**Kick-off: horizontal/vertical rotary table for bench milling machines**

Owners of bench mills, mostly small toolrooms, training shops and model engineers, need to machine hole circles, flats and arcs at exact angles. We will make them a hand-cranked rotary table that works lying flat or standing with its axis level. We plan 1,500 a year, at a middle price.

**It must fit**
- A bed 180 mm front to back, with 12 mm T-slots running left to right. The drive may overhang the front edge.
- 12 mm locating keys and 25 x 12 mm clamping straps, in both positions.
- 12 mm T-nuts for holding work, and a Morse 2 centre.
- A tailstock with its centre 90 mm above the bed.

**Targets**
- Supports work 110 mm across.
- No more than 100 mm high when lying.
- No more than 14 kg, as one person lifts it.
- Carries 150 kg lying and 75 kg standing.
- Holds 25 N m of cutting torque when locked, without relying on the drive, with no more than 80 N by hand on any control.
- Angles read to 15 seconds of arc or finer. The reading can be zeroed without moving the work.
- Turns freely by hand for centring work, without cranking.
- Cranks unloaded with no more than 25 N. The crank stays where it is left, and the cutter must not drive the table back.

**Conditions**
Chips and cutting oil, daily use, oiled by the user before each shift.

**Making it**
We are a machine-tool accessory maker with sawing, laser cutting, broaching, grinding, turning, gear cutting, engraving and milling up to five axes. Suppliers give us castings, forgings, pressings, mouldings, heat treatment, plating and standard hardware.

# The design

**What the loads come to**

Lying, the table presses down with 1,500 N. Standing, 750 N hangs from it, and I assume the work's centre is 50 mm out from the face. The cut adds 25 N m about the axis. I aim to rate the table higher, at 2,000 N, 1,000 N and 30 N m, and work the sums at the brief's figures. Reading 15 seconds directly on a 125 mm rim would mean seeing 0.0045 mm, so the fine scale has to sit on the crank, behind a large reduction.

**One body, two ground faces**

A flat table on a bolt-on angle plate would stand upright too, but it adds a joint that must stay square and more weight to lift. I make one grey iron casting with a ground base and a ground foot, the foot 90 mm from the axis. Both have 12 mm key slots. When lying, one strap goes into a slot in the top edge and one bears on the foot's front edge, 68 mm up. A 38 mm wide nook in the foot lets a 25 x 12 strap in under the table when standing, and a pocket in the base, at the same height and 14 mm deep, takes the tip of a second. The pocket lies in the solid iron between the sleeve's bore and the foot's face, 10 mm clear of the bore, and the key screws stand clear of it.

The table is a 125 mm iron disc, 31 thick, on a body 54 deep, so it lies 85 mm high. It slides on a ring face from about 100 mm diameter to its rim. With the oil groove taken out, that is about 3,700 mm², so 1,500 N gives 0.4 MPa.

A Morse socket cut straight into the iron table would wear, and the table still needs a journal. So a 42CrMo4 spindle carries both. Its journal runs in a 28 H7 bore with 0.02 to 0.05 mm play. A flange holds it to the table with six M4 screws; a press fit round the nose would squeeze the socket. Standing, the overhung work pulls on the spindle nut with about 750 × (135 − 46) / 62 = 1,100 N. A hardened washer takes that pull. A screw across a slit in the nut locks the thread once play is set.

**The reduction**

I choose a single-start worm and a 90-tooth wheel, 4 degrees a turn. At 60:1 the dial would need 180 two-minute ticks, under 1 mm apart on a 55 mm dial. At 120:1 with the same 0.8 module the wheel would be 98.8 mm over its tips and fill the 100 mm cavity. At 90:1 the 120 ticks stand 1.44 mm apart, and a vernier splits them into 10 second steps.

The lead angle is atan(0.8 / 12) = 3.8 degrees. At a friction of 0.1 the friction angle is 5.7, so the cutter can't drive the worm.

At 25 N m the wheel pushes the worm along its axis with 25 / 0.036 = 694 N, and apart with 694 × tan 20° = 253 N. The wheel is throated so that the teeth bear along lines. I estimate contact stress below 450 MPa, still to be proved by test. The wheel is GJS-600, centred on the spindle's flange, then screwed and pinned to the table.

**Getting the worm out of the way**

Without a release, one sweep of an indicator costs 90 turns of the crank. Sliding the worm shaft away needs guides and a second lock. An eccentric sleeve turns in a plain round bore: the shaft lies 3 mm off the sleeve's axis, and a 60 degree swing draws the worm back 2.6 mm. Its crest is then 0.4 mm clear of the wheel's largest diameter. A pin in the sleeve's flange stops against the body when out. When in, it meets a set screw that adjusts the mesh.

The teeth try to turn the sleeve out with 253 N × 3 mm = 0.76 N m, which a lock screw holds by friction: with 55 N on its lever, 1,600 N × 0.12 × 14 mm = 2.7 N m. The sleeve's flange takes worm thrust one way and a brass shoe on a 20 degree flank takes it the other. The shoe's retaining screw also sets the sleeve's end play. The wall under that flank is only 1.8 mm on the thin side, and its strength under the shoe is yet to be calculated.

The worm overhangs the sleeve's end by 29 mm from its middle. An outer bearing would need a second bore beyond the wheel, in line with an eccentric one. At the 9.8 mm neck the bending is (253 × 15 + 694 × 6) / 92 = about 86 MPa. Even doubled for notches, that is far below 42CrMo4's fatigue limit of some 450 MPa. The price is some spring in the mesh, to be worked out before release.

**Locking at the rim**

A brake on the 14 mm radius journal needs over four times the friction force of one at the rim. So two clamps hook into a groove round the table and press its lip onto the ring face. Counting both faces of the lip at a friction of 0.12, each toe needs 25 / (2 × 2 × 0.12 × 0.06) = 870 N. The clamp's leverage makes that 870 × 22 / 12 = 1,600 N on an M6 screw. At a torque factor of 0.2 that is 1.9 N m, or 55 N on a lever gripped 35 mm out. The levers have twelve-point eyes, so they can be reset wherever the thread happens to tighten.

**Crank and dial**

Lying, the worm axis is 30 mm above the bed. The dial clears the bed by 2.5 mm, and by 1 mm with the worm out. The 87 mm handwheel reaches below the bed's top, so it must hang past the front edge. With the table centred on the bed that edge is 90 mm from the axis, and the disc begins at 140.5.

The dial slips on the handwheel's hub for zeroing and is held by a set screw. A wave washer presses a shim ring on the hub with 75 N at about 17 mm radius. At a friction of 0.15 that is 0.19 N m, against about 0.04 from the handle's weight, and it costs about 5 N at the handle.

**Making and assembling**

At 1,500 a year a pattern pays for the body and table. Both are sand cast and then machined and ground where they bear. The body has 1 degree draft outside and 2.5 mm stock on its machined faces. The other round pieces are turned from bar. The worm shaft is nitrided, which keeps its flanks true, and only its journals are ground. The clamps are milled from flat bar; lock levers, pointer and nameplate are laser cut. The throated wheel is best cut by a worm hob fed radially. Until we own one, its teeth are milled on five axes, which is slow and dear. Standard screws and nuts, washers, pins, key, wave washer and oilers are bought.

Spindle, pin and wheel go onto the table first, and the table is lowered into the body. The thrust washer and nut follow from behind. The worm shaft is built into its sleeve and slid in with the sleeve turned out, so that the worm passes the teeth. Then come the shoe, mesh stop, collar, dial, handwheel and handle, and last the clamps, levers and pointer.

**Check against the brief**

- Bed and keys: met, with 12 mm slots, 69 + 87 = 156 mm of the bed's 180 taken, and the handwheel past the front edge.
- Straps: met in both positions, with openings 14 mm high. Standing, the rear strap goes 14 mm into the base.
- T-nuts and Morse 2 centre: met by 12 mm slots to DIN 650 and a socket to DIN 228.
- Centre height: met, 90 mm, set by grinding the foot. The drawing still needs a tolerance for it.
- Work 110 mm across: met, 125 mm table.
- Height lying: met, 85 mm of 100.
- Mass: met, about 12 kg of 14.
- 150 kg lying: met, 0.4 MPa where oiled iron slideways bear 1 MPa or more.
- 75 kg standing: met by calculation. The work tips the body over the foot's front edge, so the rear strap must hold about 750 × (135 − 68) / 61 = 820 N. An M10 stud tightened to 20 N m pulls with 20 / (0.2 × 0.01) = 10,000 N, and from midway along the strap it puts half of that on the tip. On 5 mm the tip could creep off and let the work fall, so the pocket is 14 mm deep, and the strap must be pushed home.
- 25 N m locked, 80 N by hand: 55 N by calculation; the friction is to be tested.
- Reading: met, 10 seconds, and the dial zeroes with the crank still. Indexing accuracy is to be tested. Backlash of 0.08 mm at the teeth is about 7.6 minutes of arc, so settings must be approached from one side.
- Free turning: met, 0.4 mm clear.
- Unloaded cranking: estimated 5 to 20 N, to be tested. Cranking in a full cut may take 70 to 120 N, which is heavy. If the brief's 80 N covers this too, the 36 mm crank radius must grow; we have yet to ask.
- Crank stays put, cutter can't drive: met by calculation for a steady cut; chatter needs a trial.
- Chips and oil: to be tested. There are no seals, only the close ring face and the covered cavity.
- Oiling each shift: met by four ball oilers, for the worm shaft, spindle, wheel teeth and ring face.
- Daily use: not shown; wear needs an endurance test.
- Price: not costed. The wheel's teeth are the first thing to look at.

design.py (build123d, millimetres) builds the pieces and their assembly, and ends with product, the parts list, where each made piece names the folder of its shop programs. Its other words: bodies: what moves as one, the first standing still; joins: how the copies of a body hold; joints: a tree, each at 0 in the pose drawn; flexible: thin and springy; stops: copies that meet at the end of a range; couples: gears, screws, belts and cables; order: each copy with the way it comes from, and how far; show: about six seconds of the product at work; stands: false if it is held, hung or bolted down; mounted: what a wall, door or bench holds; carries: the load of its use; yearly: how many are made in a year; spec: the ratings, loads, sizes and flows of such a product; tolerances: datums, sizes and fits that matter, by piece. Part 1 of 2:

FILE: design.py
"""Horizontal/vertical rotary table, 125 mm, 90:1, standing on its foot."""
from math import asin, atan2, cos, degrees, hypot, pi, radians, sin, sqrt, tan

from build123d import *


# Body, as it lies on its base: Z up the table's axis, +Y toward the foot, +X toward the handwheel
CENTRE_HEIGHT, HALF_WIDTH, CORNER, DEPTH = 90, 69, 16, 54
FOOT_T, FOOT_DEPTH = 18, 68
BOSS_END, BOSS_D, STEP_Y = 87, 46, 44
DRAFT, STOCK, CAST_R, EDGE = 1, 2.5, 3, 0.8
BREAK, SCALE_BREAK = 0.5, 0.2  # on edges that a hand meets, and on those that a scale is read across
CAVITY_D, CAVITY_FLOOR, HUB_D, HUB_TOP = 100, 20, 44, 48  # gear cavity and spindle boss
WELL_D, WELL_DEPTH = 47, 16  # counterbore for the spindle nut
KEY_SLOT, KEY_SLOT_DEPTH, KEY_SLOT_END = 12, 4, -28  # for 12 mm locating keys
KEY_HOLES_Y, KEY_THREAD, KEY_THREAD_DEPTH = (-44.5, 53), 4, 8  # clear of the sleeve's bore and the pocket
FOOT_HOLES_Z = (19, 40)  # between the pocket and the nook
POCKET_L, POCKET_W, POCKET_R, POCKET_DEPTH, POCKET_Y = 38, 14, 5, 14, 71  # standing, it takes the tip of the rear strap, level with the nook
STRAP_L, STRAP_W, STRAP_Z, STRAP_DEPTH = 69, 14, 21, 14  # slot for a strap clamp
NOOK_L, NOOK_W, NOOK_R, NOOK_Y, NOOK_Z = 38, 14, 6, 71, 46  # standing, a 25 x 12 strap goes in under the table, over the bed's T-slot
OIL_RING_D, OIL_RING_W, OIL_RING_DEPTH = 108, 2, 1
OIL_CUP_D, OIL_CUP_Z, OIL_GROOVE_D, OIL_GROOVE_X = 38, 46, 4, 13.5  # a cup on the spindle boss, and a groove down its bore to the thrust washer
OILER_D, OILER_L, OILER_SINK, OILER_SEAT, OIL_HOLE, OIL_HOLE_DEPTH = 6, 6, 0.5, 7.5, 3, 22
PLATE_L, PLATE_W, PLATE_T, PLATE_R, PLATE_Y, PLATE_Z = 50, 30, 0.8, 2, 6, 20.5
RIVET_D, RIVET_L, RIVET_PITCH, RIVET_CLEAR, RIVET_HOLE = 2, 6, (43, 23), 2.3, 7

# Gearing: the dial's 4 degrees a turn make it 90:1
TEETH, MODULE, PRESSURE, BACKLASH, WORM_PD = 90, 0.8, 20, 0.08, 12
WHEEL_PD, LEAD = TEETH * MODULE, pi * MODULE  # a lead angle of 3.8 degrees, which locks itself
CENTRES, WORM_OD, WORM_ROOT = (WHEEL_PD + WORM_PD) / 2, WORM_PD + 2 * MODULE, WORM_PD - 2.5 * MODULE
SLEEVE_Z, THROW, SWING = 27, 3, 60  # swinging the sleeve draws the worm 2.6 out of mesh
WORM_Z = SLEEVE_Z + THROW  # lying, the dial clears the bed by 2.5, and by 1 with the worm out; the handwheel overhangs the bed's edge
PLAY, SNUG = 0.04, 0.01  # off a running shaft; off or onto a seat that centres

# Table, from its underside
TABLE_D, TABLE_T, LIP, GROOVE_W, GROOVE_D = 125, 31, 8.5, 8.5, 117
SLOTS, SLOT_START, SLOT_END = 3, 270, 30
THROAT, TEE_W, TEE_H, TEE_FLOOR = 12, 19, 8, 20  # T-slot 12, DIN 650
RECESS_D, RECESS_DEPTH, TABLE_THREAD_DEPTH = 67, 4, 10.5  # for the spindle's flange and the wheel
OILER_RADII = (17.5, 36, OIL_RING_D / 2)  # over the spindle's oil cup, the wheel's teeth and the ring face
TICK_W, TICK_DEPTH = 0.15, 0.12  # vee hairlines
TABLE_TICKS = (360, ((1, 3), (5, 4), (10, 5)))  # count, and (every, length)

# Worm wheel, from its toothed end
WHEEL_W, WHEEL_HUB_D, WHEEL_OD, THROAT_R = 8, 66, WHEEL_PD + 3.5 * MODULE, WORM_PD / 2 - MODULE
WHEEL_Z = WORM_Z - WHEEL_W / 2
WHEEL_L = DEPTH + RECESS_DEPTH - WHEEL_Z
WHEEL_SCREWS, WHEEL_PCD, WHEEL_SCREW, WHEEL_SCREW_L, WHEEL_HOLE, WHEEL_PIN_HOLE = 6, 57, 4, 40, 4.5, 10

# Spindle, from its threaded end. Its flange is screwed to the table, so that nothing squeezes the socket, and centres the wheel
SPINDLE_Z, SPINDLE_THREAD, SPINDLE_PITCH, SPINDLE_THREAD_L = 4, 25, 1.5, 12.5
JOURNAL_D, JOURNAL_FROM, SEAT_D, SPINDLE_L, SPINDLE_R = 28, 15, 25, 80.5, 0.8
JOURNAL_PLAY, JOURNAL_BAND = 0.03, 0.01  # the journal centres the table, and is ground to the plus side for the body's H7 bore
REGISTER_D, REGISTER_T, REGISTER_PCD, REGISTER_SCREW_L, REGISTER_CBORE, REGISTER_CBORE_DEPTH = 48, 8, 37, 12, 7.5, 4.5  # the flange
SEAT_FROM = DEPTH + RECESS_DEPTH - SPINDLE_Z
REGISTER_FROM = SEAT_FROM - REGISTER_T
MORSE_D, MORSE_TAPER, SPINDLE_BORE = 17.78, 0.04995, 14.9  # Morse 2 socket, DIN 228
MORSE_L = (MORSE_D - SPINDLE_BORE) / MORSE_TAPER

# Spindle nut, from its outer face
NUT_D, NUT_T, NUT_PCD, NUT_HOLE, NUT_HOLE_DEPTH, NUT_TURN = 42, 9, 34, 3.2, 2.5, -121
NUT_SCREW, NUT_SCREW_L, NUT_CLEAR, NUT_CBORE, NUT_CBORE_DEPTH = 3, 6, 3.4, 6, 2.5
SLIT_Z, SLIT_W, SLIT_X = 4, 1, -5  # slit past the middle, so that its leaves spring back
THRUST_T = 1
NUT_Z = WELL_DEPTH - PLAY - THRUST_T - NUT_T

# Eccentric sleeve, from the face of the boss
SLEEVE_D, SLEEVE_L, FLANGE_T, NOSE_D, NOSE_L = 30, 58, 8.5, 26, 8.5  # all but the flange
# The retaining screw sets a brass shoe on the flank of a groove until the flange has no end play; the shoe's flat takes the worm's thrust
KEEPER_X, KEEPER, KEEPER_L, KEEPER_THREAD_DEPTH, KEEPER_GROOVE_D, KEEPER_GROOVE_W, FLANK = 66, 8, 12, 7.5, 24.6, 6, 20
SHOE_D, SHOE_L, SHOE_FACE, SHOE_R = 6.8, 9, 3, KEEPER_GROOVE_D / 2 + 0.4
LOCK_X, LOCK_GROOVE_W, LOCK_GROOVE_D = 78, 6, 28
PIN_D, PIN_L, PIN_R, ARC_W, ARC_DEPTH, ARC_SPARE = 4, 18, 19, 5, 11, 8  # stop pin and its arc, which is open to the bore
PIN_WALL, PIN_CHAMFER, PIN_SLOT = 0.8, 0.75, 0.48  # ISO 8752; its slot lies in the line of the load
STOP_X, STOP_Y, STOP, STOP_L, STOP_DEPTH, STOP_CLEAR, STOP_CLEAR_DEPTH = 81, CENTRES + 20, 6, 30, 30, 6.6, 10  # mesh stop
OILER_Y, OIL_WAY_TURN = 30, 45  # oil runs from the oiler round the groove and through the sleeve to the shaft
SLEEVE_LEVER_TURN, LEVER_SEAT = 80, BOSS_D / 2 - 0.5
ARC_END = 270 - SWING + degrees((ARC_W - PIN_D) / 2 / PIN_R)

# Worm shaft, from the middle of the worm
WORM_L, NECK_D, COLLAR_D, COLLAR_T, SHAFT_D, SHIM_T = 20, 9.8, 21, 5, 15, 1
WAIST = (50, 80)  # oil room between the journals
JAM_THREAD, JAM_PITCH, JAM_T, JAM_AF = 14, 1.5, 7, 21  # lock nuts
JAM_BAND, JAM_CHAMFER = 0.05, (2, 1.2)  # their thickness, plus or minus, places the handwheel; the corners' chamfer, across and deep
WHEEL_SEAT_D, END_THREAD, END_PITCH, SHAFT_END = 12, 10, 1.5, 161.5
KEY_B, KEY_L, KEY_T1, KEY_T2, KEY_X = 4, 20, 2.5, 1.8, 135  # DIN 6885
COLLAR_X = BOSS_END - SLEEVE_L - SHIM_T
NOSE_X = BOSS_END + FLANGE_T + NOSE_L
JAM_X = NOSE_X + SHIM_T + PLAY
SLEEVE_BORE_L = BOSS_END + WORM_L / 2 + CAST_R

# Vernier collar, dial and handwheel
DIAL_D, VERNIER_HUB_D, VERNIER_HUB_L, VERNIER_L = 55, 44, 8, 16
VERNIER_TICKS, VERNIER_STEP, VERNIER_ZERO, VERNIER_TURN = (13, ((1, 2.5), (6, 4))), 2.75, -67, 185  # reads 10 seconds
DIAL_L, SCALE_L, DIAL_NECK_D, KNURL_L, DIAL_GAP, DIAL_TURN = 27.5, 13.5, 53, 6.5, 0.3, 150
# A wave washer, 4 high when free, presses a shim ring on the handwheel's hub with 75 N, so that the handle's weight can't turn the crank; the dial carries none of it
WAVE_OD, WAVE_ID, WAVE_T, WAVE_H, WAVE_SEAT_D, DRAG_ID, DRAG_OD, DRAG_Z = 41.6, 35, 0.5, 2, 42.2, 30, 42, 14.5
KNURL_STARTS, KNURL_LEAD, KNURL_DEPTH, KNURL_VEE = 90, 300, 0.4, 120  # a cut diamond knurl, at 30 degrees
DIAL_TICKS = (120, ((1, 3.5), (5, 5)))  # 2 minutes each
GRUB, GRUB_L, VERNIER_GRUB_Z, DIAL_GRUB_Z = 4, 6, 4, 16.5
DISC_X, HANDWHEEL_D, HANDWHEEL_T = 140.5, 87, 15
DIAL_SEAT_D, SHOULDER_D, DISH_D, DISH_DEPTH, WASHER_T = 40, 46, 52, 6, 2
DIAL_ROOM = 0.3  # between the dial and the hub's shoulder, so that the handwheel's nut never clamps it to the vernier
CRANK_R, CRANK_TURN, CRANK_THREAD, CRANK_SINK = 36, 100, 10, 12
HANDWHEEL_X = JAM_X + 2 * JAM_T  # the hub is clamped against the face of the outer shaft nut, and its skirt reaches over both
HANDWHEEL_HUB_L, SKIRT_Z = DISC_X - HANDWHEEL_X, BOSS_END + FLANGE_T + DRAG_Z + SHIM_T - HANDWHEEL_X
HANDWHEEL_L = HANDWHEEL_HUB_L + HANDWHEEL_T
DIAL_X, WAVE_Z = BOSS_END + FLANGE_T + VERNIER_L + DIAL_GAP, DRAG_Z - WAVE_H
SHOULDER_Z, DISH_X = DIAL_X + DIAL_L + DIAL_ROOM - HANDWHEEL_X, DISC_X + HANDWHEEL_T - DISH_DEPTH

# Handle
STUD_D, STUD_H, STUD_THREAD_L = 16, 11, 10  # the stud ends short of the open mouth of its hole
STUD_AF, STUD_FLAT_L = 14, 5  # spanner flats
GRIP_L, GRIP_NECK_D, GRIP_D, GRIP_BELLY, GRIP_BLEND, GRIP_END_D, GRIP_END_R, GRIP_GAP = 66, 14, 19, 28, 120, 17, 0.8, 0.2
AXLE_D, AXLE_L, AXLE_THREAD, AXLE_SCREW_L, AXLE_HOLE, AXLE_WASHER_T = 10, 40, 6, 12, 14, 1.6
GRIP_BORE, GRIP_WELL_D, GRIP_WELL_Z, AXLE_END = 10.2, 13.5, AXLE_L - 2 * GRIP_GAP, STUD_H + AXLE_L

# Table clamps (X outward from the table's axis). The toe passes under the head of a T-nut that stands at the rim
CLAMP_ANGLES, CLAMP_W, CLAMP_H, CLAMP_OUT, CLAMP_R = (137, 317), 20, LIP + 3, 84, 2
TOE_R, CLAMP_FACE_R, CLAMP_BOLT_R, CLAMP_HOLE, HEEL, RELIEF = 59.5, 63, 71, 6.6, 2, 1

# Lock screws, and their levers, which a twelve-point eye lets be reset in steps of 30 degrees
SCREW_THREAD, SCREW_PITCH, SCREW_L, SCREW_TIP_D, SCREW_TIP_L = 6, 1, 24, 4.5, 1.5
SCREW_FACE_D, SCREW_HEAD_D, SCREW_HEAD_H, HEX_AF, HEX_H = 9, 12, 6, 7, 3.7
CAP_SCREW, CAP_SCREW_L, CAP_HOLE = 4, 6, 8.5
LOCK_LEVER_L, LOCK_LEVER_T, EYE_D, EYE_AF, ARM_W, PADDLE_D = 40, 4, 12, HEX_AF + 0.1, 7, 10  # standing, it swings clear of the bed
CLAMP_TURNS, LOCK_TURN, EASE = (85, 10), 45, 45  # where the levers point as the screws begin to bear, and how far they ease off

# Lever on the sleeve
LEVER_L, LEVER_ROOT_D, LEVER_D, LEVER_THREAD, LEVER_THREAD_L, LEVER_AF, LEVER_FLAT_L = 32, 7.5, 8, 6, 9, 7, 6
RELIEFS = {6: (4.6, 2), 10: (8, 2.5), 14: (12, 2.5)}  # thread: diameter and width of its undercut

# Pointer, at an upper corner, where it is read both standing and lying
POINTER_ANGLE, POINTER_W, POINTER_L, POINTER_T, POINTER_TIP = 225, 20, 13, 2, 3
POINTER_R, POINTER_HOLE_X, POINTER_PITCH, POINTER_SCREW, POINTER_SCREW_L, POINTER_SLOT = 63, 8, 10, 3, 8, (5, 3.4)

UP = (Align.CENTER, Align.CENTER, Align.MIN)
DOWN = (Align.CENTER, Align.CENTER, Align.MAX)
BASE = Plane.XY.rotated((0, 180, 0))
FRONT = Plane.XY.offset(DEPTH)
FOOT = Plane((0, CENTRE_HEIGHT, 0), x_dir=(1, 0, 0), z_dir=(0, 1, 0))
SLEEVE_AXIS = Plane((0, CENTRES, SLEEVE_Z), x_dir=(0, 0, 1), z_dir=(1, 0, 0))
LEDGE, FOOT_TOP, BOSS_FACE = FOOT.offset(-FOOT_T), Plane.XY.offset(FOOT_DEPTH), SLEEVE_AXIS.offset(BOSS_END)
PLATE_SEAT = Location((-HALF_WIDTH + (PLATE_Z + STOCK) * tan(radians(DRAFT)), PLATE_Y, PLATE_Z), (0, DRAFT - 90, 0)) * Rot(0, 0, 90)


def polar(r, angle):
    return r * cos(radians(angle)), r * sin(radians(angle))


def radial(r, z):
    """A place on the +X side of a round piece, with its Z pointing outward."""
    return Location((r, 0, z), (0, 90, 0))


CLAMP_BOLTS = [polar(CLAMP_BOLT_R, a) for a in CLAMP_ANGLES]
POINTER_SEAT = Rot(0, 0, POINTER_ANGLE) * Pos(POINTER_R, 0, DEPTH)
POINTER_HOLES = [POINTER_SEAT * Pos(POINTER_HOLE_X, side * POINTER_PITCH / 2) for side in (-1, 1)]
RIVETS = [PLATE_SEAT * place for place in GridLocations(*RIVET_PITCH, 2, 2)]
FRONT_THREADS = [  # thread, x, y, depth
    *[(SCREW_THREAD, x, y, 17) for x, y in [*CLAMP_BOLTS, (LOCK_X, CENTRES)]], (STOP, STOP_X, STOP_Y, STOP_DEPTH),
    *[(POINTER_SCREW, place.position.X, place.position.Y, 9) for place in POINTER_HOLES]]
TABLE_OILERS = [polar(r, SLOT_START + (k + 0.5) * 360 / SLOTS) for k, r in enumerate(OILER_RADII)]
WHEEL_BOLTS, REGISTER_BOLTS = ([polar(pcd / 2, k * 360 / WHEEL_SCREWS) for k in range(WHEEL_SCREWS)] for pcd in (WHEEL_PCD, REGISTER_PCD))
WHEEL_PIN = polar(WHEEL_PCD / 2, SLOT_START - 180 / SLOTS)


def turned(outline):
    """A body of revolution about Z, from its half section as (diameter, z)."""
    with BuildPart() as part:
        with BuildSketch(Plane.XZ):
            with BuildLine():
                Polyline([(d / 2, z) for d, z in outline], close=True)
            make_face()
        revolve(axis=Axis.Z)
    return part.part


def outlines(part, plane):
    """The outlines of the faces that lie in a plane."""
    return ShapeList(face.outer_wire() for face in part.faces().filter_by(plane) if abs(plane.to_local_coords(face.center()).Z) < 0.01)


def groove(floor, start, end):
    return turned([(floor, start), (TABLE_D, start), (TABLE_D, end), (floor, end)])


def undercut(thread, shoulder, side):
    """The groove between a thread and its shoulder, as (floor, start, end)."""
    floor, width = RELIEFS[thread]
    return floor, shoulder, shoulder + side * width


def flats(across, start, length):
    """What is milled off a round piece to leave two spanner flats."""
    return [Solid.make_box(across, 2 * across, length, Plane((across / 2, -across, start))).rotate(Axis.Z, angle) for angle in (0, 180)]


def scale_ticks(ticks, diameter, step=None, start=0):
    """A scale's ticks as (corners of the vee in the rim, length)."""
    count, lengths = ticks
    r, half = diameter / 2, degrees(2 * TICK_W / diameter)
    return [([polar(r - TICK_DEPTH, a), polar(r + TICK_DEPTH, a - half), polar(r + TICK_DEPTH, a + half)], max(length for every, length in lengths if k % every == 0))
            for k in range(count) for a in [start + k * (step or 360 / count)]]


def gravings(ticks, z=0, way=1):
    return [Solid.extrude(Face(Wire.make_polygon([(x, y, z) for x, y in vee])), (0, 0, way * length)) for vee, length in ticks]


TABLE_SCALE = scale_ticks(TABLE_TICKS, TABLE_D)
DIAL_SCALE = scale_ticks(DIAL_TICKS, DIAL_D)
VERNIER_SCALE = scale_ticks(VERNIER_TICKS, DIAL_D, VERNIER_STEP, VERNIER_ZERO - VERNIER_STEP * (VERNIER_TICKS[0] - 1) / 2)


def body_outline(stock=0):
    side, end, foot = HALF_WIDTH, BOSS_END + stock, CENTRE_HEIGHT + stock
    return [(-side, foot), (-side, CORNER - side), (CORNER - side, -side), (side - CORNER, -side), (side, CORNER - side), (side, STEP_Y), (end, STEP_Y), (end, foot)]


def body_casting():
    """The body as cast, with stock on its base, front, foot and boss."""
    parting, top, ledge = Plane.XY.offset(-STOCK), DEPTH + STOCK, CENTRE_HEIGHT - FOOT_T - STOCK
    lean = tan(radians(DRAFT))
    with BuildPart() as casting:
        with BuildSketch(parting) as plan:
            Polygon(*body_outline(STOCK), align=None)
            fillet(plan.vertices().filter_by(lambda v: v.Y < 0), CAST_R)
        extrude(amount=FOOT_DEPTH + STOCK, taper=DRAFT)
        with BuildSketch(Plane.YZ.offset(HALF_WIDTH - CAST_R)):  # worm boss, flat toward the front
            with Locations((CENTRES, SLEEVE_Z)):
                Circle(BOSS_D / 2)
            crown = CENTRES - BOSS_D / 2
            Polygon((crown, SLEEVE_Z), (STEP_Y + CAST_R, SLEEVE_Z), (STEP_Y + CAST_R, top), (crown + (top - SLEEVE_Z) * lean, top), align=None)
        extrude(amount=BOSS_END + 2 * STOCK - HALF_WIDTH + CAST_R)
        split(bisect_by=Plane((BOSS_END + STOCK, 0, -STOCK), z_dir=(1, 0, lean)), keep=Keep.BOTTOM)
        with BuildSketch(Plane.YZ) as step:  # only the foot stands higher than the front
            Polygon((-TABLE_D, top), (ledge, top), (ledge + 2 * FOOT_T * lean, top + 2 * FOOT_T), (-TABLE_D, top + 2 * FOOT_T), align=None)
            fillet(step.vertices().group_by(Axis.Y)[0].sort_by(Axis.X)[-1], CAST_R)
        extrude(amount=TABLE_D, both=True, mode=Mode.SUBTRACT)
        with BuildSketch(Plane.XZ) as cavity:
            slope = 2 * lean * (top - CAVITY_FLOOR)
            Polygon((0, top), (0, HUB_TOP), (HUB_D / 2 - slope, HUB_TOP), (HUB_D / 2, CAVITY_FLOOR), (CAVITY_D / 2 - slope, CAVITY_FLOOR), (CAVITY_D / 2, top), align=None)
            fillet(cavity.vertices().group_by(Axis.Y)[0], CAST_R)
        revolve(axis=Axis.Z, mode=Mode.SUBTRACT)
    return casting.part


def body_faced():
    """The casting with its base, foot, boss, front and ledge milled."""
    with BuildPart() as faced:
        add(body_casting())
        for face in (BASE, FOOT, BOSS_FACE):
            split(bisect_by=face, keep=Keep.BOTTOM)
        with Locations((0, CENTRE_HEIGHT - FOOT_T, DEPTH)):
            Box(2 * TABLE_D, 2 * TABLE_D, FOOT_T, align=(Align.CENTER, Align.MAX, Align.MIN), mode=Mode.SUBTRACT)
    return faced.part


def arc_notch():
    """The room in which the stop pin swings; its end wall stops the sleeve when the worm is out."""
    with BuildSketch() as notch:
        Circle(PIN_R + ARC_W / 2)
        Polygon((0, 0), polar(BOSS_D, ARC_END), polar(BOSS_D, 270 + ARC_SPARE), align=None, mode=Mode.INTERSECT)
        for angle in (ARC_END, 270 + ARC_SPARE):
            with PolarLocations(PIN_R / 2, 1, angle):
                SlotCenterToCenter(PIN_R, ARC_W)
    return notch.sketch


def make_body():
    with BuildPart() as body:
        add(body_faced())
        chamfer(body.faces().sort_by(Axis.Z)[0].edges(), EDGE)
        rims = ShapeList(outlines(body, plane)[0] for plane in (FRONT, LEDGE, FOOT_TOP, FOOT, BOSS_FACE)).edges()
        chamfer(rims.filter_by(lambda edge: edge.center().Z > 2 * EDGE and not edge.is_interior), BREAK)
        # Spindle bore with the well for its nut, its oil cup and oil groove
        add(turned([(0, 0), (WELL_D + 2 * EDGE, 0), (WELL_D, EDGE), (WELL_D, WELL_DEPTH), (JOURNAL_D, WELL_DEPTH), (JOURNAL_D, OIL_CUP_Z), (OIL_CUP_D, OIL_CUP_Z), (OIL_CUP_D, DEPTH), (0, DEPTH)]), mode=Mode.SUBTRACT)
        with Locations((OIL_GROOVE_X, 0)):
            Hole(OIL_GROOVE_D / 2)
        # Base: key slots and cross pocket
        with BuildSketch():
            with Locations((0, KEY_SLOT_END - HALF_WIDTH / 2), (0, HALF_WIDTH / 2 - KEY_SLOT_END)):
                SlotOverall(HALF_WIDTH, KEY_SLOT, rotation=90)
        extrude(amount=KEY_SLOT_DEPTH, mode=Mode.SUBTRACT)
        with BuildSketch():
            with Locations((0, POCKET_Y)):
                RectangleRounded(POCKET_L, POCKET_W, POCKET_R)
        extrude(amount=POCKET_DEPTH, mode=Mode.SUBTRACT)
        chamfer(outlines(body, BASE).edges().filter_by(lambda edge: all(abs(v.X) < POCKET_L / 2 + BREAK for v in edge.vertices())), BREAK)
        with Locations([BASE * Pos(0, y, -KEY_SLOT_DEPTH) for y in KEY_HOLES_Y]):
            Cylinder(KEY_THREAD / 2, KEY_THREAD_DEPTH, align=DOWN, mode=Mode.SUBTRACT)
        # Foot: nook for a strap, and key slot
        with BuildSketch(Plane.XY.offset(NOOK_Z)):
            with Locations((0, NOOK_Y)):
                RectangleRounded(NOOK_L, NOOK_W, NOOK_R)
        extrude(amount=FOOT_DEPTH, mode=Mode.SUBTRACT)
        chamfer(body.edges(Select.NEW).group_by(Axis.Z)[-1], BREAK)
        with Locations(FOOT):
            Box(KEY_SLOT, 3 * FOOT_DEPTH, KEY_SLOT_DEPTH, align=DOWN, mode=Mode.SUBTRACT)
        chamfer(body.edges(Select.NEW).group_by(Axis.Z)[-1], BREAK)
        chamfer(outlines(body, FOOT).edges().filter_by_position(Axis.X, -KEY_SLOT, KEY_SLOT), BREAK)
        with Locations([FOOT * Pos(0, -z, -KEY_SLOT_DEPTH) for z in FOOT_HOLES_Z]):
            Cylinder(KEY_THREAD / 2, KEY_THREAD_DEPTH, align=DOWN, mode=Mode.SUBTRACT)
        # Top: strap slot
        with BuildSketch(Plane.XZ.offset(HALF_WIDTH)):
            with Locations((0, STRAP_Z)):
                SlotOverall(STRAP_L, STRAP_W)
        extrude(amount=-STRAP_DEPTH, mode=Mode.SUBTRACT)
        chamfer(body.edges(Select.NEW), BREAK)
        # Boss: sleeve bore, and the arc in which the stop pin swings
        with BuildSketch(BOSS_FACE):
            Circle(SLEEVE_D / 2)
        extrude(amount=-SLEEVE_BORE_L, mode=Mode.SUBTRACT)
        with BuildSketch(BOSS_FACE):
            add(arc_notch())
        extrude(amount=-ARC_DEPTH, mode=Mode.SUBTRACT)
        # Front: oil ring and holes
        with BuildSketch(FRONT):
            Circle((OIL_RING_D + OIL_RING_W) / 2)
            Circle((OIL_RING_D - OIL_RING_W) / 2, mode=Mode.SUBTRACT)
        extrude(amount=-OIL_RING_DEPTH, mode=Mode.SUBTRACT)
        for d, x, y, depth in FRONT_THREADS:
            with Locations((x, y, DEPTH)):
                Hole(d / 2, depth)
        with Locations((STOP_X, STOP_Y, DEPTH)):
            Hole(STOP_CLEAR / 2, STOP_CLEAR_DEPTH)
        with Locations((KEEPER_X, CENTRES, DEPTH)):
            CounterBoreHole(SHOE_D / 2, KEEPER / 2, KEEPER_THREAD_DEPTH, DEPTH - SLEEVE_Z)
        with Locations((KEEPER_X, OILER_Y, DEPTH)):
            CounterBoreHole(OIL_HOLE / 2, OILER_D / 2, OILER_SEAT, OIL_HOLE_DEPTH)
        with Locations(RIVETS):
            Hole(RIVET_D / 2, RIVET_HOLE)
    return body.part


TABLE_RIM = [(TABLE_D - 1, TABLE_T), (TABLE_D, TABLE_T - 0.5), (TABLE_D, LIP + GROOVE_W + EDGE), (TABLE_D - 2 * EDGE, LIP + GROOVE_W)]
TABLE_LIP = [(TABLE_D - 2 * SCALE_BREAK, 0), (TABLE_D, SCALE_BREAK), (TABLE_D, LIP - BREAK), (TABLE_D - 2 * BREAK, LIP)]
TEE_SILL = [(GROOVE_D, TABLE_T - TEE_FLOOR - BREAK), (GROOVE_D - 2 * BREAK, TABLE_T - TEE_FLOOR)]  # a bevel in the groove breaks the edge of the T-slots' floors


def make_table():
    with BuildPart() as table:
        add(turned([(RECESS_D, 0), *TABLE_LIP, (GROOVE_D, LIP), *TEE_SILL, (GROOVE_D - 2 * BREAK, LIP + GROOVE_W), *TABLE_RIM[::-1],
                    (SEAT_D + 1, TABLE_T), (SEAT_D, TABLE_T - 0.5), (SEAT_D, RECESS_DEPTH + 1), (SEAT_D + 2, RECESS_DEPTH), (RECESS_D, RECESS_DEPTH)]))
        for width, height in ((THROAT, TEE_FLOOR), (TEE_W, TEE_H)):
            with BuildSketch(Plane.XY.offset(TABLE_T - TEE_FLOOR)):
                with PolarLocations(SLOT_END + TABLE_D / 4, SLOTS, SLOT_START):
                    SlotCenterToCenter(TABLE_D / 2, width)
            extrude(amount=height, mode=Mode.SUBTRACT)
        # The throats' edges are broken along the top and down the rim
        chamfer(outlines(table, Plane.XY.offset(TABLE_T)).edges().filter_by(lambda edge: edge.geom_type == GeomType.LINE or edge.radius < THROAT), BREAK)
        chamfer(table.edges().filter_by(Axis.Z).filter_by(lambda edge: edge.center().Z > TABLE_T - TEE_FLOOR + TEE_H and hypot(edge.center().X, edge.center().Y) > GROOVE_D / 2), BREAK)
        with Locations(WHEEL_BOLTS + REGISTER_BOLTS):
            Cylinder(WHEEL_SCREW / 2, RECESS_DEPTH + TABLE_THREAD_DEPTH, align=UP, mode=Mode.SUBTRACT)
        with Locations(WHEEL_PIN):
            Cylinder(PIN_D / 2, RECESS_DEPTH + WHEEL_PIN_HOLE, align=UP, mode=Mode.SUBTRACT)
        with Locations([(x, y, TABLE_T) for x, y in TABLE_OILERS]):
            CounterBoreHole(OIL_HOLE / 2, OILER_D / 2, OILER_SEAT)
        add(gravings(TABLE_SCALE), mode=Mode.SUBTRACT)
    return table.part


def spindle_outside(stock=0):
    """From the threaded end over the flange, and from there to the mouth of the socket."""
    journal, register, seat = JOURNAL_D - JOURNAL_PLAY + stock, REGISTER_D + SNUG + stock, SEAT_D - SNUG + stock
    tail = [(SPINDLE_THREAD - 3, 0), (SPINDLE_THREAD, 1.5), (SPINDLE_THREAD, JOURNAL_FROM), (journal - 1, JOURNAL_FROM), (journal, JOURNAL_FROM + 0.5), (journal, REGISTER_FROM),
            (register - 1, REGISTER_FROM), (register, REGISTER_FROM + 1)]
    return tail, [(register, SEAT_FROM + stock / 2), (seat, SEAT_FROM + stock / 2), (seat, SPINDLE_L - 0.5), (seat - 1, SPINDLE_L)]


def make_spindle():
    tail, nose = spindle_outside()
    with BuildPart() as spindle:
        add(turned([*tail, *nose, (MORSE_D, SPINDLE_L), (SPINDLE_BORE, SPINDLE_L - MORSE_L), (SPINDLE_BORE, 0.5), (SPINDLE_BORE + 1, 0)]))
        fillet(spindle.edges().filter_by_position(Axis.Z, REGISTER_FROM, SEAT_FROM).filter_by(GeomType.CIRCLE).sort_by(SortBy.RADIUS)[:2], SPINDLE_R)
        with Locations([Location((x, y, REGISTER_FROM), (180, 0, 0)) for x, y in REGISTER_BOLTS]):
            CounterBoreHole(WHEEL_HOLE / 2, REGISTER_CBORE / 2, REGISTER_CBORE_DEPTH, REGISTER_T)
        with Locations(TABLE_OILERS[0]):
            Hole(OIL_HOLE / 2)
    return spindle.part


def gap_flank(z, side):
    """Three points on the flank that the worm's thread sweeps in the wheel, z off the middle plane: from the root to beyond the tip."""
    slope, root, tip = tan(radians(PRESSURE)), sqrt((WORM_PD / 2 + 1.35 * MODULE) ** 2 - z * z), CENTRES - WHEEL_OD / 2 - 0.1
    for u in (root, (root + tip) / 2, tip):  # from the worm's axis toward the wheel's
        r = hypot(u, z)
        along = MODULE / 2 * asin(z / r) + side * (LEAD / 4 + BACKLASH / 2 + (WORM_PD / 2 - r) * slope)
        touch = (u - WORM_PD / 2) / (MODULE / 2 * z / r ** 2 + side * slope * u / r)  # where its normal passes through the pitch point
        yield (*polar(hypot(touch, CENTRES - u), degrees(atan2(touch, CENTRES - u) + 2 * (along - touch) / WHEEL_PD)), z + WHEEL_W / 2)


def make_worm_wheel():
    """Throated, so that it bears on the worm along lines."""
    with BuildPart() as gap:
        sections = [[list(gap_flank(k * (WHEEL_W + 1) / 6, side)) for side in (-1, 1)] for k in range(-3, 4)]
        loft([Face(Wire([Edge.make_three_point_arc(*a), Edge.make_line(a[2], b[2]), Edge.make_three_point_arc(*b[::-1]), Edge.make_line(b[0], a[0])])) for a, b in sections])
    with BuildPart() as wheel:
        add(turned([(REGISTER_D, 0), (WHEEL_OD, 0), (WHEEL_OD, WHEEL_W), (WHEEL_HUB_D, WHEEL_W), (WHEEL_HUB_D, WHEEL_L - 0.5), (WHEEL_HUB_D - 1, WHEEL_L), (REGISTER_D + 1, WHEEL_L), (REGISTER_D, WHEEL_L - 0.5)]))
        with Locations((0, 0, WHEEL_W / 2)):
            Torus(CENTRES, THROAT_R, mode=Mode.SUBTRACT)
        with Locations(WHEEL_BOLTS):
            Hole(WHEEL_HOLE / 2)
        with Locations((*WHEEL_PIN, WHEEL_L)):
            Hole(PIN_D / 2, WHEEL_PIN_HOLE)
        with PolarLocations(0, TEETH, 180 / TEETH):
            add(gap.part, mode=Mode.SUBTRACT)
    return wheel.part


def make_spindle_nut():
    with BuildPart() as nut:
        Cylinder(NUT_D / 2, NUT_T, align=UP)
        Hole(SPINDLE_THREAD / 2)
        chamfer(nut.edges().filter_by(GeomType.CIRCLE), 0.5)
        with PolarLocations(NUT_PCD / 2, 4, 45):
            Cylinder(NUT_HOLE / 2, NUT_HOLE_DEPTH, align=UP, mode=Mode.SUBTRACT)
        with Locations((NUT_PCD / 2, 0)):
            for d, depth in ((NUT_SCREW, NUT_T), (NUT_CLEAR, SLIT_Z), (NUT_CBORE, NUT_CBORE_DEPTH)):
                Cylinder(d / 2, depth, align=UP, mode=Mode.SUBTRACT)
        with Locations((SLIT_X, 0, SLIT_Z)):  # the screw closes this slit and binds the thread
            Box(NUT_D, NUT_D, SLIT_W, align=(Align.MIN, Align.CENTER, Align.MIN), mode=Mode.SUBTRACT)
    return nut.part


def shaft_outside(stock=0):
    """From the worm's end to the collar, and from there to the handwheel's nut."""
    half, journal, seat = WORM_L / 2, SHAFT_D - PLAY + stock, WHEEL_SEAT_D - PLAY / 2
    inner = [(NECK_D, -half), (WORM_OD, 2 - half), (WORM_OD, half - 1), (NECK_D, half + 1.5), (NECK_D, half + 2 * LEAD), (SHAFT_D, COLLAR_X - COLLAR_T), (COLLAR_D, COLLAR_X - COLLAR_T)]
    outer = [(COLLAR_D, COLLAR_X), (journal, COLLAR_X), (journal, WAIST[0]), (SHAFT_D - 1, WAIST[0] + 1), (SHAFT_D - 1, WAIST[1] - 1), (journal, WAIST[1]), (journal, JAM_X - 0.5), (JAM_THREAD, JAM_X - 0.5),
             (JAM_THREAD, HANDWHEEL_X - 1.5), (seat, HANDWHEEL_X - 0.5), (seat, DISH_X - 1), (END_THREAD, DISH_X - 1), (END_THREAD, SHAFT_END - 1), (END_THREAD - 2, SHAFT_END)]
    return inner, outer


SHAFT_GROOVES = [(SHAFT_D - 0.6, COLLAR_X, COLLAR_X + 2), undercut(JAM_THREAD, JAM_X - 0.5, 1), undercut(END_THREAD, DISH_X - 1, 1)]


def make_worm_shaft():
    slope = tan(radians(PRESSURE))
    gap = [(r, side * (LEAD / 4 + (r - WORM_PD / 2) * slope)) for r, side in ((WORM_ROOT / 2, -1), (WORM_OD / 2 + 0.3, -1), (WORM_OD / 2 + 0.3, 1), (WORM_ROOT / 2, 1))]
    with BuildPart() as turn:  # one turn of the groove, right-handed
        with BuildSketch(Plane.XZ):
            Polygon(*gap, align=None)
        sweep(path=Helix(LEAD, LEAD, WORM_PD / 2), is_frenet=True)
    with BuildPart() as shaft:
        inner, outer = shaft_outside()
        add(turned([(0, -WORM_L / 2), *inner, *outer, (0, SHAFT_END)]))
        add([groove(*sizes) for sizes in SHAFT_GROOVES], mode=Mode.SUBTRACT)
        for k in range(-5, 5):
            add(Pos(0, 0, k * LEAD) * turn.part, mode=Mode.SUBTRACT)
        with BuildSketch(Plane.YZ.offset(WHEEL_SEAT_D / 2)):
            with Locations((0, KEY_X)):
                SlotOverall(KEY_L, KEY_B, rotation=90)
        extrude(amount=-KEY_T1, mode=Mode.SUBTRACT)
    return shaft.part


JAM_FACE_D = JAM_AF - BREAK
JAM_OUTSIDE = [(JAM_FACE_D, 0), (JAM_FACE_D + 2 * JAM_CHAMFER[0], JAM_CHAMFER[1]), (JAM_FACE_D + 2 * JAM_CHAMFER[0], JAM_T - JAM_CHAMFER[1]), (JAM_FACE_D, JAM_T)]


def make_shaft_nut():
    """Faced to thickness, square to its thread."""
    with BuildPart() as nut:
        with BuildSketch():
            RegularPolygon(JAM_AF / 2, 6, major_radius=False)
        extrude(amount=JAM_T)
        add(turned([(JAM_THREAD + 1, 0), *JAM_OUTSIDE, (JAM_THREAD + 1, JAM_T), (JAM_THREAD, JAM_T - 0.5), (JAM_THREAD, 0.5)]), mode=Mode.INTERSECT)
    return nut.part


SHOE_TOE = SHOE_FACE * tan(radians(FLANK)) - (SHOE_D - PLAY) / 2  # where the shoe's flat meets its end
FLANK_FOOT = KEEPER_X - BOSS_END + SHOE_TOE + (SHOE_R - KEEPER_GROOVE_D / 2) * tan(radians(FLANK))
SLEEVE_FLANK = [(SLEEVE_D + 1, FLANK_FOOT - (SLEEVE_D + 1 - KEEPER_GROOVE_D) / 2 * tan(radians(FLANK))), (KEEPER_GROOVE_D, FLANK_FOOT), (KEEPER_GROOVE_D, FLANK_FOOT + 1)]
SLEEVE_GROOVES = [(KEEPER_GROOVE_D, FLANK_FOOT, FLANK_FOOT + KEEPER_GROOVE_W), (LOCK_GROOVE_D, LOCK_X - BOSS_END - LOCK_GROOVE_W / 2, LOCK_X - BOSS_END + LOCK_GROOVE_W / 2)]
OIL_WAY = Rot(0, 0, OIL_WAY_TURN) * radial(KEEPER_GROOVE_D / 2, FLANK_FOOT + KEEPER_GROOVE_W / 2)
LEVER_HOLE = Rot(0, 0, SLEEVE_LEVER_TURN) * radial(LEVER_SEAT, FLANGE_T / 2)


def make_sleeve():
    with BuildPart() as sleeve:
        Cylinder((SLEEVE_D - PLAY) / 2, SLEEVE_L, align=DOWN)
        Cylinder(BOSS_D / 2, FLANGE_T, align=UP)
        with Locations((THROW, 0, FLANGE_T)):
            Cylinder((NOSE_D - PLAY) / 2, NOSE_L, align=UP)
        ends = sleeve.edges().filter_by(GeomType.CIRCLE).group_by(Axis.Z)
        chamfer(ends[0] + ends[-1], 0.5)
        add([groove(*sizes) for sizes in SLEEVE_GROOVES], mode=Mode.SUBTRACT)
        add(turned([*SLEEVE_FLANK, (SLEEVE_D + 1, FLANK_FOOT + 1)]), mode=Mode.SUBTRACT)
        with Locations((THROW, 0)):
            Hole(SHAFT_D / 2)
        with Locations((0, -PIN_R)):
            Hole(PIN_D / 2)
        with Locations(OIL_WAY):
            Hole(OIL_HOLE / 2, SHAFT_D / 2)
        with Locations(LEVER_HOLE):
            Box(FLANGE_T, BOSS_D, 1, align=UP, mode=Mode.SUBTRACT)
            Cylinder(LEVER_THREAD / 2, LEVER_THREAD_L + 3, align=DOWN, mode=Mode.SUBTRACT)
    return sleeve.part


def make_shoe():
    with BuildPart() as shoe:
        Cylinder((SHOE_D - PLAY) / 2, SHOE_L, align=UP)
        split(bisect_by=Plane((SHOE_TOE, 0, 0), z_dir=(cos(radians(FLANK)), 0, sin(radians(FLANK)))))
    return shoe.part


VERNIER_OUTSIDE = [(VERNIER_HUB_D - 1, 0), (VERNIER_HUB_D, 0.5), (VERNIER_HUB_D, VERNIER_HUB_L), (DIAL_D - 1.6, VERNIER_HUB_L), (DIAL_D, VERNIER_HUB_L + 0.8),
                   (DIAL_D, VERNIER_L - SCALE_BREAK), (DIAL_D - 2 * SCALE_BREAK, VERNIER_L)]
WAVE_SEAT = [(WAVE_SEAT_D, VERNIER_L), (WAVE_SEAT_D, WAVE_Z), (NOSE_D, WAVE_Z)]


def make_vernier_collar():
    with BuildPart() as collar:
        add(turned([(NOSE_D, 0), *VERNIER_OUTSIDE, *WAVE_SEAT]))
        with Locations(radial(0, VERNIER_GRUB_Z)):
            Cylinder(GRUB / 2, DIAL_D, align=UP, mode=Mode.SUBTRACT)
        add(gravings(VERNIER_SCALE, VERNIER_L, -1), mode=Mode.SUBTRACT)
    return collar.part


DIAL_OUTSIDE = [(DIAL_D - 2 * SCALE_BREAK, 0), (DIAL_D, SCALE_BREAK), (DIAL_D, SCALE_L - BREAK), (DIAL_D - 2 * BREAK, SCALE_L), (DIAL_NECK_D, SCALE_L),
                (DIAL_NECK_D, DIAL_L - KNURL_L - 1), (DIAL_D, DIAL_L - KNURL_L), (DIAL_D, DIAL_L - 0.5), (DIAL_D - 1, DIAL_L)]


def make_dial():
    start, floor, rise = DIAL_L + 1, DIAL_D / 2 - KNURL_DEPTH, 1.25 * KNURL_DEPTH
    half = rise * tan(radians(KNURL_VEE / 2))
    with BuildPart() as flute:
        with BuildSketch(Plane.XZ):
            Polygon((floor, start), (floor + rise, start - half), (floor + rise, start + half), align=None)
        sweep(path=Helix(KNURL_LEAD, KNURL_L + 3, floor, center=(0, 0, start), direction=(0, 0, -1)), is_frenet=True)
    with BuildPart() as dial:
        add(turned([(DIAL_SEAT_D, 0), *DIAL_OUTSIDE, (DIAL_SEAT_D, DIAL_L)]))
        for hand in (flute.part, flute.part.mirror(Plane.XZ)):
            with PolarLocations(0, KNURL_STARTS):
                add(hand, mode=Mode.SUBTRACT)
        with Locations(radial(0, DIAL_GRUB_Z)):
            Cylinder(GRUB / 2, DIAL_D, align=UP, mode=Mode.SUBTRACT)
        add(gravings(DIAL_SCALE), mode=Mode.SUBTRACT)
    return dial.part


HANDWHEEL_SKIRT = [(WHEEL_SEAT_D, 0), (DRAG_ID, 0), (DRAG_ID, SKIRT_Z)]
HANDWHEEL_OUTSIDE = [(DIAL_SEAT_D - PLAY - 1, SKIRT_Z), (DIAL_SEAT_D - PLAY, SKIRT_Z + 0.5), (DIAL_SEAT_D - PLAY, SHOULDER_Z), (SHOULDER_D, SHOULDER_Z), (SHOULDER_D, HANDWHEEL_HUB_L),
                     (HANDWHEEL_D - 2 * EDGE, HANDWHEEL_HUB_L), (HANDWHEEL_D, HANDWHEEL_HUB_L + EDGE), (HANDWHEEL_D, HANDWHEEL_L - EDGE), (HANDWHEEL_D - 2 * EDGE, HANDWHEEL_L)]
HANDWHEEL_DISH = [(DISH_D, HANDWHEEL_L), (DISH_D - 2 * DISH_DEPTH, HANDWHEEL_L - DISH_DEPTH), (WHEEL_SEAT_D, HANDWHEEL_L - DISH_DEPTH)]


def make_handwheel():
    with BuildPart() as wheel:
        add(turned([*HANDWHEEL_SKIRT, *HANDWHEEL_OUTSIDE, *HANDWHEEL_DISH]))
        Box(WHEEL_SEAT_D / 2 + KEY_T2, KEY_B, HANDWHEEL_L, align=(Align.MIN, Align.CENTER, Align.MIN), mode=Mode.SUBTRACT)
        with Locations(Location((CRANK_R, 0, HANDWHEEL_HUB_L), (180, 0, 0))):
            CounterSinkHole(CRANK_THREAD / 2, CRANK_SINK / 2, counter_sink_angle=90)
    return wheel.part


STUD_OUTSIDE = [(CRANK_THREAD - 2, -STUD_THREAD_L), (CRANK_THREAD, 1 - STUD_THREAD_L), (CRANK_THREAD, 0), (STUD_D, 0),
                (STUD_D, STUD_H - 0.5), (STUD_D - 1, STUD_H), (AXLE_D, STUD_H), (AXLE_D, AXLE_END - 0.3), (AXLE_D - 0.6, AXLE_END)]


def make_handle_stud():
    """Thread, collar and the grip's axle in one."""
    with BuildPart() as stud:
        add(turned([(0, -STUD_THREAD_L), *STUD_OUTSIDE, (0, AXLE_END)]))
        add(groove(*undercut(CRANK_THREAD, 0, -1)), mode=Mode.SUBTRACT)
        add(flats(STUD_AF, 0, STUD_FLAT_L), mode=Mode.SUBTRACT)
        with Locations((0, 0, AXLE_END)):
            Hole(AXLE_THREAD / 2, AXLE_HOLE)
    return stud.part


GRIP_OUTSIDE = [(GRIP_NECK_D, 0), (GRIP_D, GRIP_BELLY), (GRIP_END_D, GRIP_L)]


def handle_section():
    with BuildSketch(Plane.XZ) as section:
        Polygon((0, 0), *[(d / 2, z) for d, z in GRIP_OUTSIDE], (0, GRIP_L), align=None)
        fillet(section.vertices().sort_by(Axis.X)[-1], GRIP_BLEND)
        fillet(section.vertices().group_by(Axis.Y)[-1].sort_by(Axis.X)[-1], GRIP_END_R)
    return section.sketch


def make_handle():
    with BuildPart() as handle:
        revolve(handle_section(), Axis.Z)
        with Locations((0, 0, GRIP_L)):
            CounterBoreHole(GRIP_BORE / 2, GRIP_WELL_D / 2, GRIP_L - GRIP_WELL_Z)
    return handle.part


def make_clamp():
    with BuildPart() as clamp:
        with BuildSketch() as plan:
            Rectangle(CLAMP_OUT, CLAMP_W, align=(Align.MIN, Align.CENTER))
            fillet(plan.vertices().group_by(Axis.X)[-1], CLAMP_R)
            Circle(TOE_R, mode=Mode.SUBTRACT)
        extrude(amount=CLAMP_H)
        Cylinder(CLAMP_FACE_R, LIP, align=UP, mode=Mode.SUBTRACT)
        Box(2 * (CLAMP_OUT - HEEL), CLAMP_W, RELIEF, align=UP, mode=Mode.SUBTRACT)  # it bears on heel and toe only
        with Locations((CLAMP_BOLT_R, 0)):
            Hole(CLAMP_HOLE / 2, 2 * CLAMP_H)
    return clamp.part


HEX_TOP = SCREW_HEAD_H + HEX_H
SCREW_OUTSIDE = [(SCREW_TIP_D, -SCREW_L), (SCREW_TIP_D, SCREW_TIP_L - SCREW_L), (SCREW_THREAD, SCREW_TIP_L + 0.75 - SCREW_L), (SCREW_THREAD, 0), (SCREW_FACE_D, 0), (SCREW_HEAD_D, 1.5), (SCREW_HEAD_D, SCREW_HEAD_H)]


def make_lock_screw():
    with BuildPart() as screw:
        add(turned([(0, -SCREW_L), *SCREW_OUTSIDE, (0, SCREW_HEAD_H)]))
        with BuildSketch(Plane.XY.offset(SCREW_HEAD_H)):
            RegularPolygon(HEX_AF / 2, 6, major_radius=False)
        extrude(amount=HEX_H)
        with Locations((0, 0, HEX_TOP)):
            Hole(CAP_SCREW / 2, CAP_HOLE)
    return screw.part


EYE = [polar(EYE_AF / 2 / cos(radians(15 if k % 2 else 30)), 15 * k) for k in range(24)]


def lock_lever_outline():
    with BuildSketch() as outline:
        Circle(EYE_D / 2)
        Rectangle(LOCK_LEVER_L - PADDLE_D / 2, ARM_W, align=(Align.MIN, Align.CENTER))
        with Locations((LOCK_LEVER_L - PADDLE_D / 2, 0)):
            Circle(PADDLE_D / 2)
        fillet(outline.vertices().filter_by(lambda v: abs(v.Y) > 1), PADDLE_D)
    return outline.sketch


def make_lock_lever():
    with BuildPart() as lever:
        with BuildSketch():
            add(lock_lever_outline())
            Polygon(*EYE, align=None, mode=Mode.SUBTRACT)
        extrude(amount=LOCK_LEVER_T)
    return lever.part


LEVER_OUTSIDE = [(LEVER_THREAD - 1.6, -LEVER_THREAD_L), (LEVER_THREAD, 0.8 - LEVER_THREAD_L), (LEVER_THREAD, 0), (LEVER_ROOT_D, 0), (LEVER_D, LEVER_D), (LEVER_D, LEVER_L - 1), (LEVER_D - 2, LEVER_L)]


def make_lever():
    with BuildPart() as lever:
        add(turned([(0, -LEVER_THREAD_L), *LEVER_OUTSIDE, (0, LEVER_L)]))
        add(groove(*undercut(LEVER_THREAD, 0, -1)), mode=Mode.SUBTRACT)
        add(flats(LEVER_AF, LEVER_L - LEVER_FLAT_L, LEVER_FLAT_L), mode=Mode.SUBTRACT)
    return lever.part


POINTER_OUTLINE = [(0, 0), (POINTER_TIP, -POINTER_TIP), (POINTER_TIP, -POINTER_W / 2), (POINTER_L, -POINTER_W / 2), (POINTER_L, POINTER_W / 2), (POINTER_TIP, POINTER_W / 2), (POINTER_TIP, POINTER_TIP)]


def make_pointer():
    with BuildPart() as pointer:
        with BuildSketch():
            Polygon(*POINTER_OUTLINE, align=None)
            with Locations([(POINTER_HOLE_X, side * POINTER_PITCH / 2) for side in (-1, 1)]):
                SlotOverall(*POINTER_SLOT, rotation=90, mode=Mode.SUBTRACT)
        extrude(amount=POINTER_T)
    return pointer.part

def make_nameplate():
    with BuildPart() as plate:
        with BuildSketch():
            RectangleRounded(PLATE_L, PLATE_W, PLATE_R)
            with GridLocations(*RIVET_PITCH, 2, 2):
                Circle(RIVET_CLEAR / 2, mode=Mode.SUBTRACT)
        extrude(amount=PLATE_T)
    return plate.part


# Bought parts
def make_socket_screw(outline, key, top):
    with BuildPart() as screw:
        add(turned(outline))
        with BuildSketch(Plane.XY.offset(top)):
            RegularPolygon(key / 2, 6, major_radius=False)
        extrude(amount=-0.7 * key, mode=Mode.SUBTRACT)
    return screw.part


def make_cap_screw(d, length):
    head, key = {3: (5.5, 2.5), 4: (7, 3), 6: (10, 5)}[d]
    return make_socket_screw([(0, -length), (d, -length), (d, 0), (head, 0), (head, 0.9 * d), (head - 0.2 * d, d), (0, d)], key, d)


def make_flange_screw():
    return make_socket_screw([(0, -CAP_SCREW_L), (CAP_SCREW, -CAP_SCREW_L), (CAP_SCREW, 0), (9.4, 0), (9.4, 0.8), (7.2, 0.8), (5.8, 1.7), (3.8, 2.2), (0, 2.2)], 2.5, 2.2)


def make_set_screw(d, length):
    return make_socket_screw([(0, -length), (0.8 * d, -length), (d, 0.1 * d - length), (d, 0), (0, 0)], d / 2, 0)


def make_nut(d, flats, height, dome=0):
    with BuildPart() as nut:
        with BuildSketch():
            RegularPolygon(flats / 2, 6, major_radius=False)
        extrude(amount=height)
        if dome:
            Cylinder(0.475 * flats, dome, align=UP)
            fillet(nut.edges().sort_by(Axis.Z)[-1], 0.45 * flats)
        Cylinder(d / 2, 1.2 * d if dome else height, align=UP, mode=Mode.SUBTRACT)
    return nut.part


def make_washer(bore, outside, thickness):
    return turned([(bore, 0), (outside, 0), (outside, thickness), (bore, thickness)])


def make_key():
    with BuildPart() as key:
        with BuildSketch():
            SlotOverall(KEY_L, KEY_B)
        extrude(amount=KEY_B)
    return key.part


def make_spring_pin():
    """A slotted spring pin, 4.6 across before it is driven in."""
    with BuildPart() as pin:
        with Locations((0, 0, -PIN_L / 2)):
            Cylinder(PIN_D / 2, PIN_L)
            chamfer(pin.edges().filter_by(GeomType.CIRCLE), PIN_CHAMFER, PIN_WALL / 2)
            Cylinder(PIN_D / 2 - PIN_WALL, PIN_L, mode=Mode.SUBTRACT)
        with Locations((0, -PIN_D / 2, -PIN_L / 2)):
            Box(PIN_SLOT, PIN_D, PIN_L, mode=Mode.SUBTRACT)
    return pin.part


def make_wave_washer():
    """Three waves, at its working height."""
    wave = (WAVE_H - WAVE_T) / 2
    rims = [Edge.make_spline([(*polar(d / 2, a), wave + wave * cos(radians(3 * a))) for a in range(0, 360, 10)], periodic=True) for d in (WAVE_ID, WAVE_OD)]
    with BuildPart() as washer:
        extrude(Face.make_surface_from_curves(*rims), amount=WAVE_T, dir=(0, 0, 1))
    return washer.part


def make_oiler():
    with BuildPart() as oiler:
        Cylinder(OILER_D / 2, OILER_L, align=DOWN)
        Hole(OIL_HOLE / 2, 0.8)
        with Locations((0, 0, -1.8)):
            Sphere(1.75)
    return oiler.part


def make_rivet():
    with BuildPart() as rivet:
        Cylinder(1.75, 1.2, align=UP)
        fillet(rivet.edges().sort_by(Axis.Z)[-1], 1.1)
        Cylinder(RIVET_D / 2, RIVET_L, align=DOWN)
    return rivet.part


# Places: the body stands on its foot
STAND = Location((0, 0, CENTRE_HEIGHT), (-90, 0, 0))
SLEEVE = STAND * SLEEVE_AXIS.location
WORM = SLEEVE * Pos(THROW, 0, 0)
CRANK = WORM * Rot(0, 0, CRANK_TURN)
HANDLE = CRANK * Pos(CRANK_R, 0, HANDWHEEL_X + HANDWHEEL_L)
VERNIER = WORM * Pos(0, 0, BOSS_END + FLANGE_T) * Rot(0, 0, VERNIER_TURN)
DIAL = WORM * Pos(0, 0, DIAL_X) * Rot(0, 0, DIAL_TURN)
NUT = STAND * Pos(0, 0, NUT_Z) * Rot(0, 0, NUT_TURN)
# The wheel is turned so that a gap meets the worm's thread
MESH_TURN = (630 - CRANK_TURN) / TEETH
WHEEL = STAND * Rot(0, 0, -MESH_TURN)
LOCK_SCREWS = [STAND * Pos(x, y, DEPTH + CLAMP_H) * Rot(0, 0, turn) for (x, y), turn in zip(CLAMP_BOLTS, CLAMP_TURNS)]
LOCK_SCREWS.append(STAND * Pos(LOCK_X, CENTRES, SLEEVE_Z + LOCK_GROOVE_D / 2 + SCREW_L) * Rot(0, 0, LOCK_TURN))
OILERS = [STAND * Pos(KEEPER_X, OILER_Y, DEPTH), *[WHEEL * Pos(x, y, DEPTH + TABLE_T) for x, y in TABLE_OILERS]]
LEVER = SLEEVE * Pos(0, 0, BOSS_END) * LEVER_HOLE
KEEPER_AT, STOP_AT = STAND * Pos(KEEPER_X, CENTRES), STAND * Pos(STOP_X, STOP_Y)

if __name__ == "__main__":
    clamp, lock_screw, lock_lever, oiler, rivet, pin = make_clamp(), make_lock_screw(), make_lock_lever(), make_oiler(), make_rivet(), make_spring_pin()
    wheel_screw, spindle_screw = make_cap_screw(WHEEL_SCREW, WHEEL_SCREW_L), make_cap_screw(WHEEL_SCREW, REGISTER_SCREW_L)
    lever_screw, pointer_screw, grub = make_flange_screw(), make_cap_screw(POINTER_SCREW, POINTER_SCREW_L), make_set_screw(GRUB, GRUB_L)
    shim, shaft_nut = make_washer(SHAFT_D, COLLAR_D, SHIM_T), make_shaft_nut()
    assembly = Compound(children=[
        STAND * make_body(),  # Body-1
        STAND * PLATE_SEAT * make_nameplate(),  # Nameplate-1
        *[STAND * place * Pos(0, 0, PLATE_T) * rivet for place in RIVETS],  # Rivet
        WHEEL * Pos(0, 0, DEPTH) * make_table(),  # Table-1
        WHEEL * Pos(0, 0, SPINDLE_Z) * make_spindle(),  # Spindle-1
        WHEEL * Pos(0, 0, WHEEL_Z) * make_worm_wheel(),  # Worm wheel-1
        *[WHEEL * Location((x, y, SPINDLE_Z + REGISTER_FROM + REGISTER_CBORE_DEPTH), (180, 0, 0)) * spindle_screw for x, y in REGISTER_BOLTS],  # Spindle screw
        *[WHEEL * Location((x, y, WHEEL_Z), (180, 0, 0)) * wheel_screw for x, y in WHEEL_BOLTS],  # Wheel screw
        WHEEL * Pos(*WHEEL_PIN, DEPTH + RECESS_DEPTH + PIN_L / 2) * pin,  # Wheel pin-1
